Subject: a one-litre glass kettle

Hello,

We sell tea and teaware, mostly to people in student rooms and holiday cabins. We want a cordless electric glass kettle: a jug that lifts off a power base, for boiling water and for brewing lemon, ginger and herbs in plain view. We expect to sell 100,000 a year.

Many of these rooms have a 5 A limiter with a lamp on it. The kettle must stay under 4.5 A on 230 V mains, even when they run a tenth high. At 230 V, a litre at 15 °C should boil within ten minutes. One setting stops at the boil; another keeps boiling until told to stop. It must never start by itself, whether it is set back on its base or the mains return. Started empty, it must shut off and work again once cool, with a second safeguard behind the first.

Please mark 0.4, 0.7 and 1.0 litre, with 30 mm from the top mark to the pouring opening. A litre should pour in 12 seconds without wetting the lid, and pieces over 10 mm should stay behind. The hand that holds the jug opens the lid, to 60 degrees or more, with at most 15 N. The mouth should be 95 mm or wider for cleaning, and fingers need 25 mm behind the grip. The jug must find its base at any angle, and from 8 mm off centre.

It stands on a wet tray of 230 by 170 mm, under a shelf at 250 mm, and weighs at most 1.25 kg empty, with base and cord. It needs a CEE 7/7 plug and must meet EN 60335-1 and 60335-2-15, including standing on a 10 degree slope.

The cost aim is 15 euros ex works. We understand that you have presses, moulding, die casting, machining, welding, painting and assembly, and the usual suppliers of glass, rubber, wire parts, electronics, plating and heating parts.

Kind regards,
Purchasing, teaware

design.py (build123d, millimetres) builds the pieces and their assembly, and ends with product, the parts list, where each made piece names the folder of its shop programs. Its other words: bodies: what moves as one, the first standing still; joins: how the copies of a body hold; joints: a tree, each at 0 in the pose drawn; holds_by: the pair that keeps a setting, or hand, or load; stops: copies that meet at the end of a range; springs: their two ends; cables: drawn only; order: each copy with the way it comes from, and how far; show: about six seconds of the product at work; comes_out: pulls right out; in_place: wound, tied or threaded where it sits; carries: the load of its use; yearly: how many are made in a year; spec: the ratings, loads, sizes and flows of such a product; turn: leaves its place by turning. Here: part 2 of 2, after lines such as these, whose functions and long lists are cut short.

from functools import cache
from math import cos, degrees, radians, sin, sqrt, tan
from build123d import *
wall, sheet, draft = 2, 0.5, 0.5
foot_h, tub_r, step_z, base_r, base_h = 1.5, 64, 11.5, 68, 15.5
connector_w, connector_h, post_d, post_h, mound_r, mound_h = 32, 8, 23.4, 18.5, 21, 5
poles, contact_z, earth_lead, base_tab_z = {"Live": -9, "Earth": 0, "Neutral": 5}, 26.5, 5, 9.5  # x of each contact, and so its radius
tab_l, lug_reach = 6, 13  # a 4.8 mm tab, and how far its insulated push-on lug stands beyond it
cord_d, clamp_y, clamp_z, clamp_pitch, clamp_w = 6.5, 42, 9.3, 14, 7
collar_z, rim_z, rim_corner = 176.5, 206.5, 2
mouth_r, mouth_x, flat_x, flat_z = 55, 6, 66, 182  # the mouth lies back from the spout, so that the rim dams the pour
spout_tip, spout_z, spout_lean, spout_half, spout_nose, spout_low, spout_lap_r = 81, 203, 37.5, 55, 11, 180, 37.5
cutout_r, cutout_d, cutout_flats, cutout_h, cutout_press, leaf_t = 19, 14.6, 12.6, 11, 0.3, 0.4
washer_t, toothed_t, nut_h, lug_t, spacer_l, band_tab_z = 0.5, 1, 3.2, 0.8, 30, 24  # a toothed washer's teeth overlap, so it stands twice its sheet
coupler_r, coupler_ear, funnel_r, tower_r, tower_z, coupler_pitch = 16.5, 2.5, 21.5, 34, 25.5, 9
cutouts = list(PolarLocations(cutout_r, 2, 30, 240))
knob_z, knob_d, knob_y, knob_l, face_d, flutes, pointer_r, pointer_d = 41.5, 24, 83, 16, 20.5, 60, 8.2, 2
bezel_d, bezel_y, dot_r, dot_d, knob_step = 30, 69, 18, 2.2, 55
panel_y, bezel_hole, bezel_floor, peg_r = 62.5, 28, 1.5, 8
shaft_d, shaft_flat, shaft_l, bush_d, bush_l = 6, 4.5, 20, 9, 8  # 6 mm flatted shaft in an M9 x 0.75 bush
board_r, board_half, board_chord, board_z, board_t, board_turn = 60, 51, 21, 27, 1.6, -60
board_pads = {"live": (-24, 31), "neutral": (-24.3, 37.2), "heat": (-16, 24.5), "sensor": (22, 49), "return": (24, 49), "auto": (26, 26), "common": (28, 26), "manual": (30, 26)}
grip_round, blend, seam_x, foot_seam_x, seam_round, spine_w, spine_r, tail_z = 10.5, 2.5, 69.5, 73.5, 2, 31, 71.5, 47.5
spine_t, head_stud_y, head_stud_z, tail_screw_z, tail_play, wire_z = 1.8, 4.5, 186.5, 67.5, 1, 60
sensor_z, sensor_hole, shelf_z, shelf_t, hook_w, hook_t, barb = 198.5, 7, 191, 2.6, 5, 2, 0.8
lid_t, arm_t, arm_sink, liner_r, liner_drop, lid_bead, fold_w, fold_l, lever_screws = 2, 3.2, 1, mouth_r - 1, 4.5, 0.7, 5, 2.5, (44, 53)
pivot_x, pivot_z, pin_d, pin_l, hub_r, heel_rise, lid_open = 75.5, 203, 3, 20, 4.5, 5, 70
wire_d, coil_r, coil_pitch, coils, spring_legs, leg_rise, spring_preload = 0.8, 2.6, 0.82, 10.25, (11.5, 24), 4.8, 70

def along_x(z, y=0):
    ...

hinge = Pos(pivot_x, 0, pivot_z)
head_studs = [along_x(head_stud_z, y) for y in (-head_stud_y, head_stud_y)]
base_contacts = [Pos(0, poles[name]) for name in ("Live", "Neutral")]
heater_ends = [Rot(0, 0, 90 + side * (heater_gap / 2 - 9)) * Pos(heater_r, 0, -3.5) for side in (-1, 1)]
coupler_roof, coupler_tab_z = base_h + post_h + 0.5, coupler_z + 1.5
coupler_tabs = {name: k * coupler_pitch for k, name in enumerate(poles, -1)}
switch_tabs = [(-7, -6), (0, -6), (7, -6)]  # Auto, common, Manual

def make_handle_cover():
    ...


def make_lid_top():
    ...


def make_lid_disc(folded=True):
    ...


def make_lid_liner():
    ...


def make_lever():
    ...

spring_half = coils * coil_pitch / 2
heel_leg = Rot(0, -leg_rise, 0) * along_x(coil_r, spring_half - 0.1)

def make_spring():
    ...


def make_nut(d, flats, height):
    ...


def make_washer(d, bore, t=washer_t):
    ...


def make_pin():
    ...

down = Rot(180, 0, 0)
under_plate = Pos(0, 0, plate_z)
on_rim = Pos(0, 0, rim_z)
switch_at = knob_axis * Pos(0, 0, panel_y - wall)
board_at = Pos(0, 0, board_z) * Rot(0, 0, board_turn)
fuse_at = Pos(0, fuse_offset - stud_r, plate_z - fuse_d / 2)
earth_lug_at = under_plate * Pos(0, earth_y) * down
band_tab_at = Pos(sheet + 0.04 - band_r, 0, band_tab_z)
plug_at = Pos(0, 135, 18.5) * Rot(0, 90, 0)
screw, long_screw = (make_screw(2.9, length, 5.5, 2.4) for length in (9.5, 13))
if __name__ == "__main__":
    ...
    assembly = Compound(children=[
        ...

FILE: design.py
        *[p * Pos(0, 0, spine_r) * make_washer(7, 3.2) for p in head_studs],  # Handle washer
        *[p * Pos(0, 0, spine_r + washer_t) * make_nut(3, 5.5, 4) for p in head_studs],  # Handle nut
        along_x(tail_screw_z) * Pos(0, 0, spine_r) * long_screw,  # Handle screw-1
        make_handle_cover(),  # Handle cover-1

        hinge * Rot(90, 0, 0) * Pos(0, 0, -pin_l / 2) * make_pin(),  # Hinge pin-1
        hinge * make_spring(),  # Lid spring-1
        hinge * make_lever(),  # Thumb lever-1
        on_rim * make_lid_top(),  # Lid top-1
        on_rim * make_lid_disc(),  # Lid disc-1
        on_rim * make_lid_liner(),  # Lid liner-1
        *[Pos(x, 0, rim_z - liner_drop) * down * screw for x in lever_screws],  # Lid screw
    ])


def made(folder, material, finish, **more):
    return {"folder": folder, "material": material, "finish": finish, **more}


def bought(name, material, finish, grams, **more):
    return {"bought": name, "material": material, "finish": finish, "grams": grams, **more}


def thread(male, d, pitch, z0, z1):
    return [{"male": male, "d": d, "pitch": pitch, "from": [0, 0, z0], "to": [0, 0, z1]}]


def copies(name, count):
    return [f"{name}-{k + 1}" for k in range(count)]


def put(names, way, travel):
    return {"put": names.split(", ") if isinstance(names, str) else names, "from": way, "travel": travel}


def lead(colour, *through, d=2, on="jug"):
    return {"d": d, "finish": f"{colour} rubber", "through": [[on, list(p)] for p in through]}


def spot(place, *point):
    return tuple((place * Pos(*point)).position)


def lugged(place, tip, way):
    """The end of a lead on a tab: the tab's tip, and the back of its lug."""
    return [spot(place, *(Vector(tip) + Vector(way) * t)) for t in (0, lug_reach)]


UP, DOWN, RIGHT, FRONT = [0, 0, 1], [0, 0, -1], [1, 0, 0], [0, -1, 0]
steel, black = "stainless steel 304", "black plastic"
selector = "rotary switch 30 V 0.3 A, 3 positions with detent, 6 mm flatted shaft, sealed IP54"
coupler, socket = "360 degree kettle coupler, 3 poles, 250 V 13 A", "360 degree kettle base connector, 3 sprung contacts, shuttered, 250 V 13 A"

# Ends of the leads
pad = {name: spot(board_at, *xy, board_t) for name, xy in board_pads.items()}
over = {name: (x, y, z + 10) for name, (x, y, z) in pad.items()}
live, earth, neutral = (lugged(Pos(), (x, -coupler_r - tab_l, coupler_tab_z), FRONT) for x in coupler_tabs.values())
base_live, base_neutral, base_earth = (lugged(p, (-connector_w / 2 - tab_l, 0, base_tab_z), (-1, 0, 0)) for p in (*base_contacts, Rot(0, 0, 180)))
(cut_in, cut_out), (back_in, back_out) = ([lugged(under_plate * p, (0, y, -cutout_h - tab_l), DOWN) for y in (-5, 5)] for p in cutouts)
fuse_in, fuse_out = (spot(fuse_at, x, 0, 0) for x in (-12, 12))
heater_right, heater_left = (lugged(under_plate * end, (0, 0, -7), DOWN) for end in heater_ends)
earth_crimp = spot(earth_lug_at, 0, 11, 1.5)

product = {
    "name": "Electric glass kettle, 1.0 litre",
    "yearly": 100000,
    "pieces": {
        "Base tub": made("base_tub", "PP V0", black),
        "Base top": made("base_top", "PP V0", black),
        "Cord clamp": made("cord_clamp", "PA6 V0", "white plastic"),
        "Floor dish": made("floor_dish", steel, "polished stainless steel"),
        "Heat spreader": made("heat_spreader", "aluminium 3003 brazing sheet", "aluminium"),
        "Fuse clip": made("fuse_clip", "stainless spring steel 301", "stainless steel", flexible=True),
        "Cut-out spring": made("cutout_spring", "stainless spring steel 301", "stainless steel", flexible=True),
        "Upper band": made("upper_band", steel, "brushed stainless steel"),  # no earth: the glass parts it from all mains
        "Spout": made("spout", steel, "brushed stainless steel"),
        "Housing": made("housing", "PP V0", black),
        "Lower band": made("lower_band", steel, "brushed stainless steel"),
        "Bottom cover": made("bottom_cover", "PP V0", black),
        "Control board": made("control_board", "FR4", "green plastic"),
        "Bezel": made("bezel", "ABS V0", black),
        "Knob": made("knob", "ABS", "chrome"),
        "Knob face": made("knob_face", "aluminium 5052-H32", "aluminium"),
        "Handle": made("handle", "PP", black),
        "Handle cover": made("handle_cover", "PP", black),
        "Lid spring": made("lid_spring", "stainless spring steel 301", "stainless steel"),
        "Thumb lever": made("thumb_lever", "PA6-GF30", black),
        "Lid top": made("lid_top", "PP", black),
        "Lid disc": made("lid_disc", steel, "polished stainless steel", set=True),
        "Lid liner": made("lid_liner", "PP", black),
        "Glass body": bought("borosilicate glass kettle body 136 x 113.5", "glass", "clear", 290),
        **{name: bought("food-grade RTV silicone adhesive sealant", "silicone", "#d8d8d4 rubber", grams) for name, grams in (("Rim bond", 3), ("Floor bond", 9))},
        "Heater": bought("tubular heater 230 V 800 W, aluminium sheath", "aluminium 3003-H14", "aluminium", 32),
        "Boil-dry switch": bought("bimetal thermostat cut-out 250 V 10 A, opens at 125 C", "bakelite", black, 6),
        "Thermal fuse": bought("thermal fuse 250 V 10 A 229 C, sleeved", "copper", "white plastic", 2),
        "Jug coupler": bought(coupler, "PA6-GF30 V0", black, 22),
        **{name: bought(coupler, "brass C260", "brass", grams) for name, grams in (("Live ring", 3), ("Neutral ring", 2), ("Earth pin", 1))},
        "Base connector": bought(socket, "PA6-GF30 V0", black, 16),
        **{name: bought(socket, "phosphor bronze", "copper", 1) for name in ("Base contact", "Earth socket")},
        "Supply module": bought("isolated AC-DC power supply module 230 V to 5 V 3 W", "PBT-GF30 V0", black, 20),
        "Plug": bought("earthed mains plug CEE 7/7 on 0.75 m of cord 3 x 0.75 mm2", "PVC", black, 45),
        "Mode switch": bought(selector, "PA6-GF30 V0", black, 14, threads=thread(True, bush_d, 0.75, 0, bush_l)),
        "Switch shaft": bought(selector, "PA6-GF30 V0", "white plastic", 1),
        "Switch nut": bought("panel nut M9 x 0.75", "brass C360", "nickel", 0.7, threads=thread(False, bush_d, 0.75, 0, 2)),
        "Switch washer": bought("internally toothed panel washer for an M9 bush", "spring steel", "zinc steel", 0.3),
        "Knob spring": bought("barbed knob spring clip for a 6 mm D shaft", "spring steel", "blackened steel", 0.4),
        "Steam sensor": bought("NTC thermistor probe 100k 1 %, B 3950 1 %, stainless sheath 4 mm with a retaining bead, JST PH plug", steel, "stainless steel", 2),
        "Sensor grommet": bought("silicone grommet for a 7 mm hole, bore 3.6", "silicone", "#d8d8d4 rubber", 0.2),
        "Foot": bought("push-in rubber foot 10 mm", "rubber", "black rubber", 0.3),
        "Floor stud": bought("weld stud M4x12 ISO 13918 PT", steel, "stainless steel", 1.2, threads=thread(True, 4, 0.7, 0.8, 12)),
        "Earth stud": bought("weld stud M4x10 ISO 13918 PT", steel, "stainless steel", 1, threads=thread(True, 4, 0.7, 0.8, 10)),
        "Handle stud": bought("weld stud M3x12 ISO 13918 PT", steel, "stainless steel", 0.7, threads=thread(True, 3, 0.5, 0.8, 12)),
        "Spacer": bought("hexagon spacer M4 x 30, tapped through", "mild steel S235", "zinc steel", 7, threads=thread(False, 4, 0.7, 0, spacer_l)),
        "Earth lug": bought("ring terminal M4", "brass C260", "tin", 0.7),
        "Floor washer": bought("plain washer, small series, ISO 7092 M4", steel, "stainless steel", 0.15),  # with its nut it sets the cut-out spring's height; the spacer locks the nut
        "Toothed washer": bought("toothed lock washer DIN 6798 A 4.3", "spring steel", "zinc steel", 0.15),
        "Band earth tab": bought("weld tab terminal 4.8 x 0.5", steel, "stainless steel", 0.3),
        "Earth nut": {"bought": "ISO4032 M4"},
        "Handle nut": {"bought": "ISO10511 M3", "material": steel, "finish": "stainless steel"},
        "Handle washer": {"bought": "ISO7089 M3", "material": steel, "finish": "stainless steel"},
        "Floor nut": {"bought": "ISO4032 M4"},
        "Coupler screw": {"bought": "ISO7045 M4x10"},
        "Cover screw": {"bought": "TAPPING 2.9x9.5"},
        "Base screw": {"bought": "TAPPING 2.9x9.5"},
        "Lid screw": {"bought": "TAPPING 2.9x9.5", "material": steel, "finish": "stainless steel"},
        "Handle screw": {"bought": "TAPPING 2.9x13", "material": steel, "finish": "stainless steel"},
        "Board screw": {"bought": "TAPPING 2.9x9.5"},
        "Clamp screw": {"bought": "TAPPING 2.2x8"},
        "Hinge pin": {"bought": "ISO2338 3x20", "material": steel, "finish": "stainless steel"},
    },
    "bodies": {
        "base": ["Base tub-1"],
        "jug": [*(f"{name}-1" for name in (
            "Glass body", "Floor bond", "Floor dish", "Heat spreader", "Heater", "Earth stud", "Earth lug", "Earth nut", "Thermal fuse", "Fuse clip", "Cut-out spring",
            "Upper band", "Rim bond", "Spout", "Sensor grommet", "Steam sensor", "Housing", "Lower band", "Band earth tab", "Bottom cover", "Jug coupler", "Live ring", "Neutral ring", "Earth pin",
            "Control board", "Supply module",
            "Mode switch", "Bezel", "Switch washer", "Switch nut", "Handle", "Handle screw", "Handle cover", "Hinge pin", "Lid spring")),
            *copies("Floor stud", 4), *copies("Floor nut", 4), *copies("Floor washer", 3), *copies("Toothed washer", 5), *copies("Spacer", 3), *copies("Coupler screw", 3), *copies("Cover screw", 3), *copies("Boil-dry switch", 2),
            *copies("Board screw", 2), *copies("Handle stud", 2), *copies("Handle washer", 2), *copies("Handle nut", 2)],
        "lid": ["Thumb lever-1", "Lid top-1", "Lid disc-1", "Lid liner-1", *copies("Lid screw", 2)],
        "knob": ["Switch shaft-1", "Knob-1", "Knob spring-1", "Knob face-1"],
    },
    "joins": [
        ["Heat spreader-1", "Floor dish-1", "solder"], ["Heater-1", "Heat spreader-1", "solder"],  # induction braze, with aluminium-silicon filler and flux
        *[[stud, "Floor dish-1", "weld"] for stud in (*copies("Floor stud", 4), "Earth stud-1")],  # capacitor-discharge stud welds
        *[[stud, "Upper band-1", "weld"] for stud in copies("Handle stud", 2)],
        ["Spout-1", "Upper band-1", "weld"],  # laser seam round the flange
        ["Band earth tab-1", "Lower band-1", "weld"],  # spot weld
        ["Rim bond-1", "Glass body-1", "glue"], ["Rim bond-1", "Upper band-1", "glue"],
        ["Floor bond-1", "Glass body-1", "glue"], ["Floor bond-1", "Floor dish-1", "glue"],  # cured in a jig that sets the dish from the glass's underside
        ["Sensor grommet-1", "Upper band-1", "snap"], ["Steam sensor-1", "Sensor grommet-1", "snap"],
        *[[foot, "Base tub-1", "snap"] for foot in copies("Foot", 3)],
        ["Handle cover-1", "Handle-1", "snap"], ["Lid liner-1", "Lid top-1", "snap"],
        ["Lid disc-1", "Lid top-1", "stake"],  # four tabs folded under
        ["Supply module-1", "Control board-1", "solder"], ["Knob face-1", "Knob-1", "glue"],
        ["Knob spring-1", "Knob-1", "press"], ["Knob spring-1", "Switch shaft-1", "clamp"],  # held by its barbs and its leaf, not by the fit
    ],
    "joints": [
        {"name": "dock", "type": "turn-slide", "on": "base", "moves": "jug", "at": [0, 0, base_h], "axis": UP, "range": {"slide": [0, 40], "turn": [-180, 180]}, "comes_out": True},
        {"name": "lid", "type": "hinge", "on": "jug", "moves": "lid", "at": [pivot_x, 0, pivot_z], "axis": [0, 1, 0], "range": [0, lid_open]},
        {"name": "mode", "type": "hinge", "on": "jug", "moves": "knob", "at": [0, -panel_y, knob_z], "axis": [0, 1, 0], "range": [-knob_step, knob_step], "holds_by": ["Switch shaft-1", "Mode switch-1"]},
    ],
    "stops": [{"joint": "lid", "at": 0, "between": ["Lid top-1", "Upper band-1"]}, {"joint": "lid", "at": lid_open, "between": ["Thumb lever-1", "Handle-1"]}],
    "springs": [{"copy": "Lid spring-1", "from": ["jug", list(spot(hinge, -coil_r, -spring_half, -spring_legs[0]))], "to": ["lid", list(spot(hinge * heel_leg, 0, 0, spring_legs[1]))]}],

    "cables": [  # the insulated push-on lugs, the board's two plugs, the sleeve over the sensor's pair and the slack for assembly are left out
        lead("black", spot(plug_at, 0, 0, 55), spot(plug_at, 1, 0, 64), (66, 114, 6), (30, 96, 3.3), (3, 86, 5), (0, tub_r, 6.8), (0, clamp_y, 6.8), (0, 33, 7), d=cord_d, on="base"),
        lead("brown", (-1.5, 34, 7), (-12, 28, 8), (-34, 17, 8), (-47, 6, 9), (-45, -7, 9.5), *base_live[::-1], on="base"),
        lead("blue", (0, 34, 6), (-10, 24, 6), (-30, 15, 11), (-40, 11, 11), (-40, 6, 9.5), *base_neutral[::-1], on="base"),
        lead("green", (1.5, 34, 7), (14, 28, 8), (36, 14, 7), (48, 0, 9), (44, -20, 9), (34, -16, 9), (41, -5, 9.5), *base_earth[::-1], on="base"),  # slack, so that it parts last
        lead("brown", *live, (-10, -40, 46), (-13, -26, 56), (-14.5, -15, 64), fuse_in),
        lead("brown", fuse_out, (14.5, -13, 64), (14, -6, 54), (17, -3, 45), (18.5, 1, 39), *cut_in[::-1]),
        lead("brown", *cut_out, (12, 18, 39), (8, 28, 42), (13, 35, 43), over["live"], pad["live"]),
        lead("red", pad["heat"], over["heat"], (11, 32, 44), *heater_right[::-1]),
        lead("white", *heater_left, (-12, 31, 42), (-15, 21, 38), *back_in[::-1]),
        lead("blue", pad["neutral"], over["neutral"], (12, 46, 42), (-12, 46, 36), (-22, 28, 33), (-17, 17, 37), *back_in[::-1]),  # crimped with the heater's lead
        lead("blue", *back_out, (-24, 3, 39), (-25, -2, 45), (-8, -8, 48), (8, -28, 47), (9, -39, 45), *neutral[::-1]),
        lead("green", *earth, (0, -40, 46), (1, -24, 55), (1, -10, 63), earth_crimp),
        lead("green", earth_crimp, (-2, -9, 63), (-16, -3, 54), (-36, -3, 46), (-42, -1, 30), (-46, 0, 25), spot(band_tab_at, 9, 0, sheet)),  # in the same crimp
        *[lead("black", spot(switch_at, x, y, -18), (x + 3, -41, 32), (22, -40 - x / 7, 31), (44, -30 - x / 7, 36), (42, -18, 43), over[end], pad[end], d=1) for (x, y), end in zip(switch_tabs, ("auto", "common", "manual"))],
        *[lead("black", (flat_x + 4, 0.6 * s, sensor_z), (69.4, s, 194.8), (68.3, 2.5 * s, 192.7), (67.5, 10.5 * s, 191), *[(68, 10.5 * s, z) for z in (178, 130, 70, wire_z)], (68, 7 * s, wire_z - 4), (68, 2 * s, wire_z - 4), (68, 0.6 * s, wire_z - 1),
               (66, 0.6 * s, wire_z), (61, 0.6 * s, wire_z), (57, 0.6 * s, 55), (*pad[end][:2], 45), pad[end], d=1) for s, end in ((1, "sensor"), (-1, "return"))],  # with a drip loop
    ],
    "order": [
        put("Base tub-1", UP, 20), put(copies("Foot", 3), DOWN, 10), put(["Base connector-1", *copies("Base contact", 2), "Earth socket-1"], UP, 20), put("Cord clamp-1", UP, 10), put(copies("Clamp screw", 2), UP, 12),
        put("Base top-1", UP, 30), put(copies("Base screw", 3), DOWN, 15), put("Plug-1", UP, 30),
        {"group": "plate", "steps": [put("Floor dish-1", UP, 10), put([*copies("Floor stud", 4), "Earth stud-1"], DOWN, 20), put("Heat spreader-1", DOWN, 20), put("Heater-1", DOWN, 15)]},
        {"group": "collar", "steps": [
            put("Upper band-1", UP, 10), put("Spout-1", [-1, 0, 0], 20), put(copies("Handle stud", 2), RIGHT, 15), put("Sensor grommet-1", RIGHT, 10), put("Steam sensor-1", RIGHT, 20)]},
        {"group": "sleeve", "steps": [put("Lower band-1", UP, 10), put("Band earth tab-1", RIGHT, 15)]},
        {"group": "skirt", "steps": [
            put("Housing-1", UP, 10), put("@sleeve", DOWN, 60), {"put": ["Mode switch-1", "Switch shaft-1"], "path": [[0, shaft_l + 1, 0], [0, 0, -50]]}, put("Bezel-1", FRONT, 25), put("Switch washer-1", FRONT, 25), put("Switch nut-1", FRONT, 25)]},
        {"group": "board", "steps": [put("Control board-1", UP, 10), put("Supply module-1", UP, 20)]},
        {"group": "bottom", "steps": [
            put("Bottom cover-1", UP, 10), put("@board", UP, 30), put(copies("Board screw", 2), UP, 25)]},
        {"group": "lid", "steps": [put("Lid top-1", UP, 10), put("Lid disc-1", UP, 15), put("Lid liner-1", DOWN, 15), put("Thumb lever-1", UP, 20), put(copies("Lid screw", 2), DOWN, 15)]},
        {"group": "dial", "steps": [put("Knob-1", FRONT, 10), put("Knob spring-1", [0, 1, 0], 15), put("Knob face-1", FRONT, 10)]},
        {"group": "jug", "steps": [
            put("Glass body-1", UP, 10), {"put": ["Floor bond-1"], "in_place": "poured"}, put("@plate", UP, 150),
            put("@collar", UP, 20), {"put": ["Rim bond-1"], "in_place": "poured"},  # a bead laid on the neck before the band goes on
            put([*copies("Boil-dry switch", 2), "Thermal fuse-1", "Earth lug-1"], DOWN, 20), put("Fuse clip-1", DOWN, 20), put([*copies("Floor washer", 3), *copies("Toothed washer", 2)], DOWN, 20),
            put([*copies("Floor nut", 4), "Earth nut-1"], DOWN, 20), put("Cut-out spring-1", DOWN, 20), put(copies("Spacer", 3), DOWN, 20),
            put("Jug coupler-1, Live ring-1, Neutral ring-1, Earth pin-1", DOWN, 20), put(copies("Toothed washer", 5)[2:], DOWN, 20), put(copies("Coupler screw", 3), DOWN, 20),
            put("@skirt", DOWN, 60), put("Handle-1", RIGHT, 20), put(copies("Handle washer", 2), RIGHT, 60), put([*copies("Handle nut", 2), "Handle screw-1"], RIGHT, 60),
            put("@bottom", DOWN, 45), put(copies("Cover screw", 3), DOWN, 20),  # the leads are put on in sight, before the cover closes
            put("Lid spring-1", UP, 25), put("@lid", UP, 25), put("Hinge pin-1", FRONT, 30), put("Handle cover-1", RIGHT, 60), put("@dial", FRONT, 20)]},
        put("@jug", UP, 30),
    ],
    "show": [
        {"move": {"lid": lid_open}, "seconds": 1.2}, {"move": {"lid": 0}, "seconds": 0.8}, {"move": {"mode": -knob_step}, "seconds": 0.7}, {"move": {"mode": knob_step}, "seconds": 0.9},
        {"move": {"mode": 0}, "seconds": 0.5}, {"move": {"dock.turn": -40}, "seconds": 0.8}, {"move": {"dock.slide": 40}, "seconds": 1.1},
    ],
    "carries": [{"on": ["Floor dish-1"], "newtons": 10}],  # a litre of water
    "spec": {
        "volts": 230, "watts": 800, "size": [207, None, 226], "grams": 1050,
        "hot": {"Heater-1": 230},  # its peak when started dry; 135 under water
        "flows": [{"of": "water", "bar": 0, "in": [-55, 0, spout_z - 4.5], "out": [-69, 0, spout_z - 4.5], "bore": 5}],
    },
}
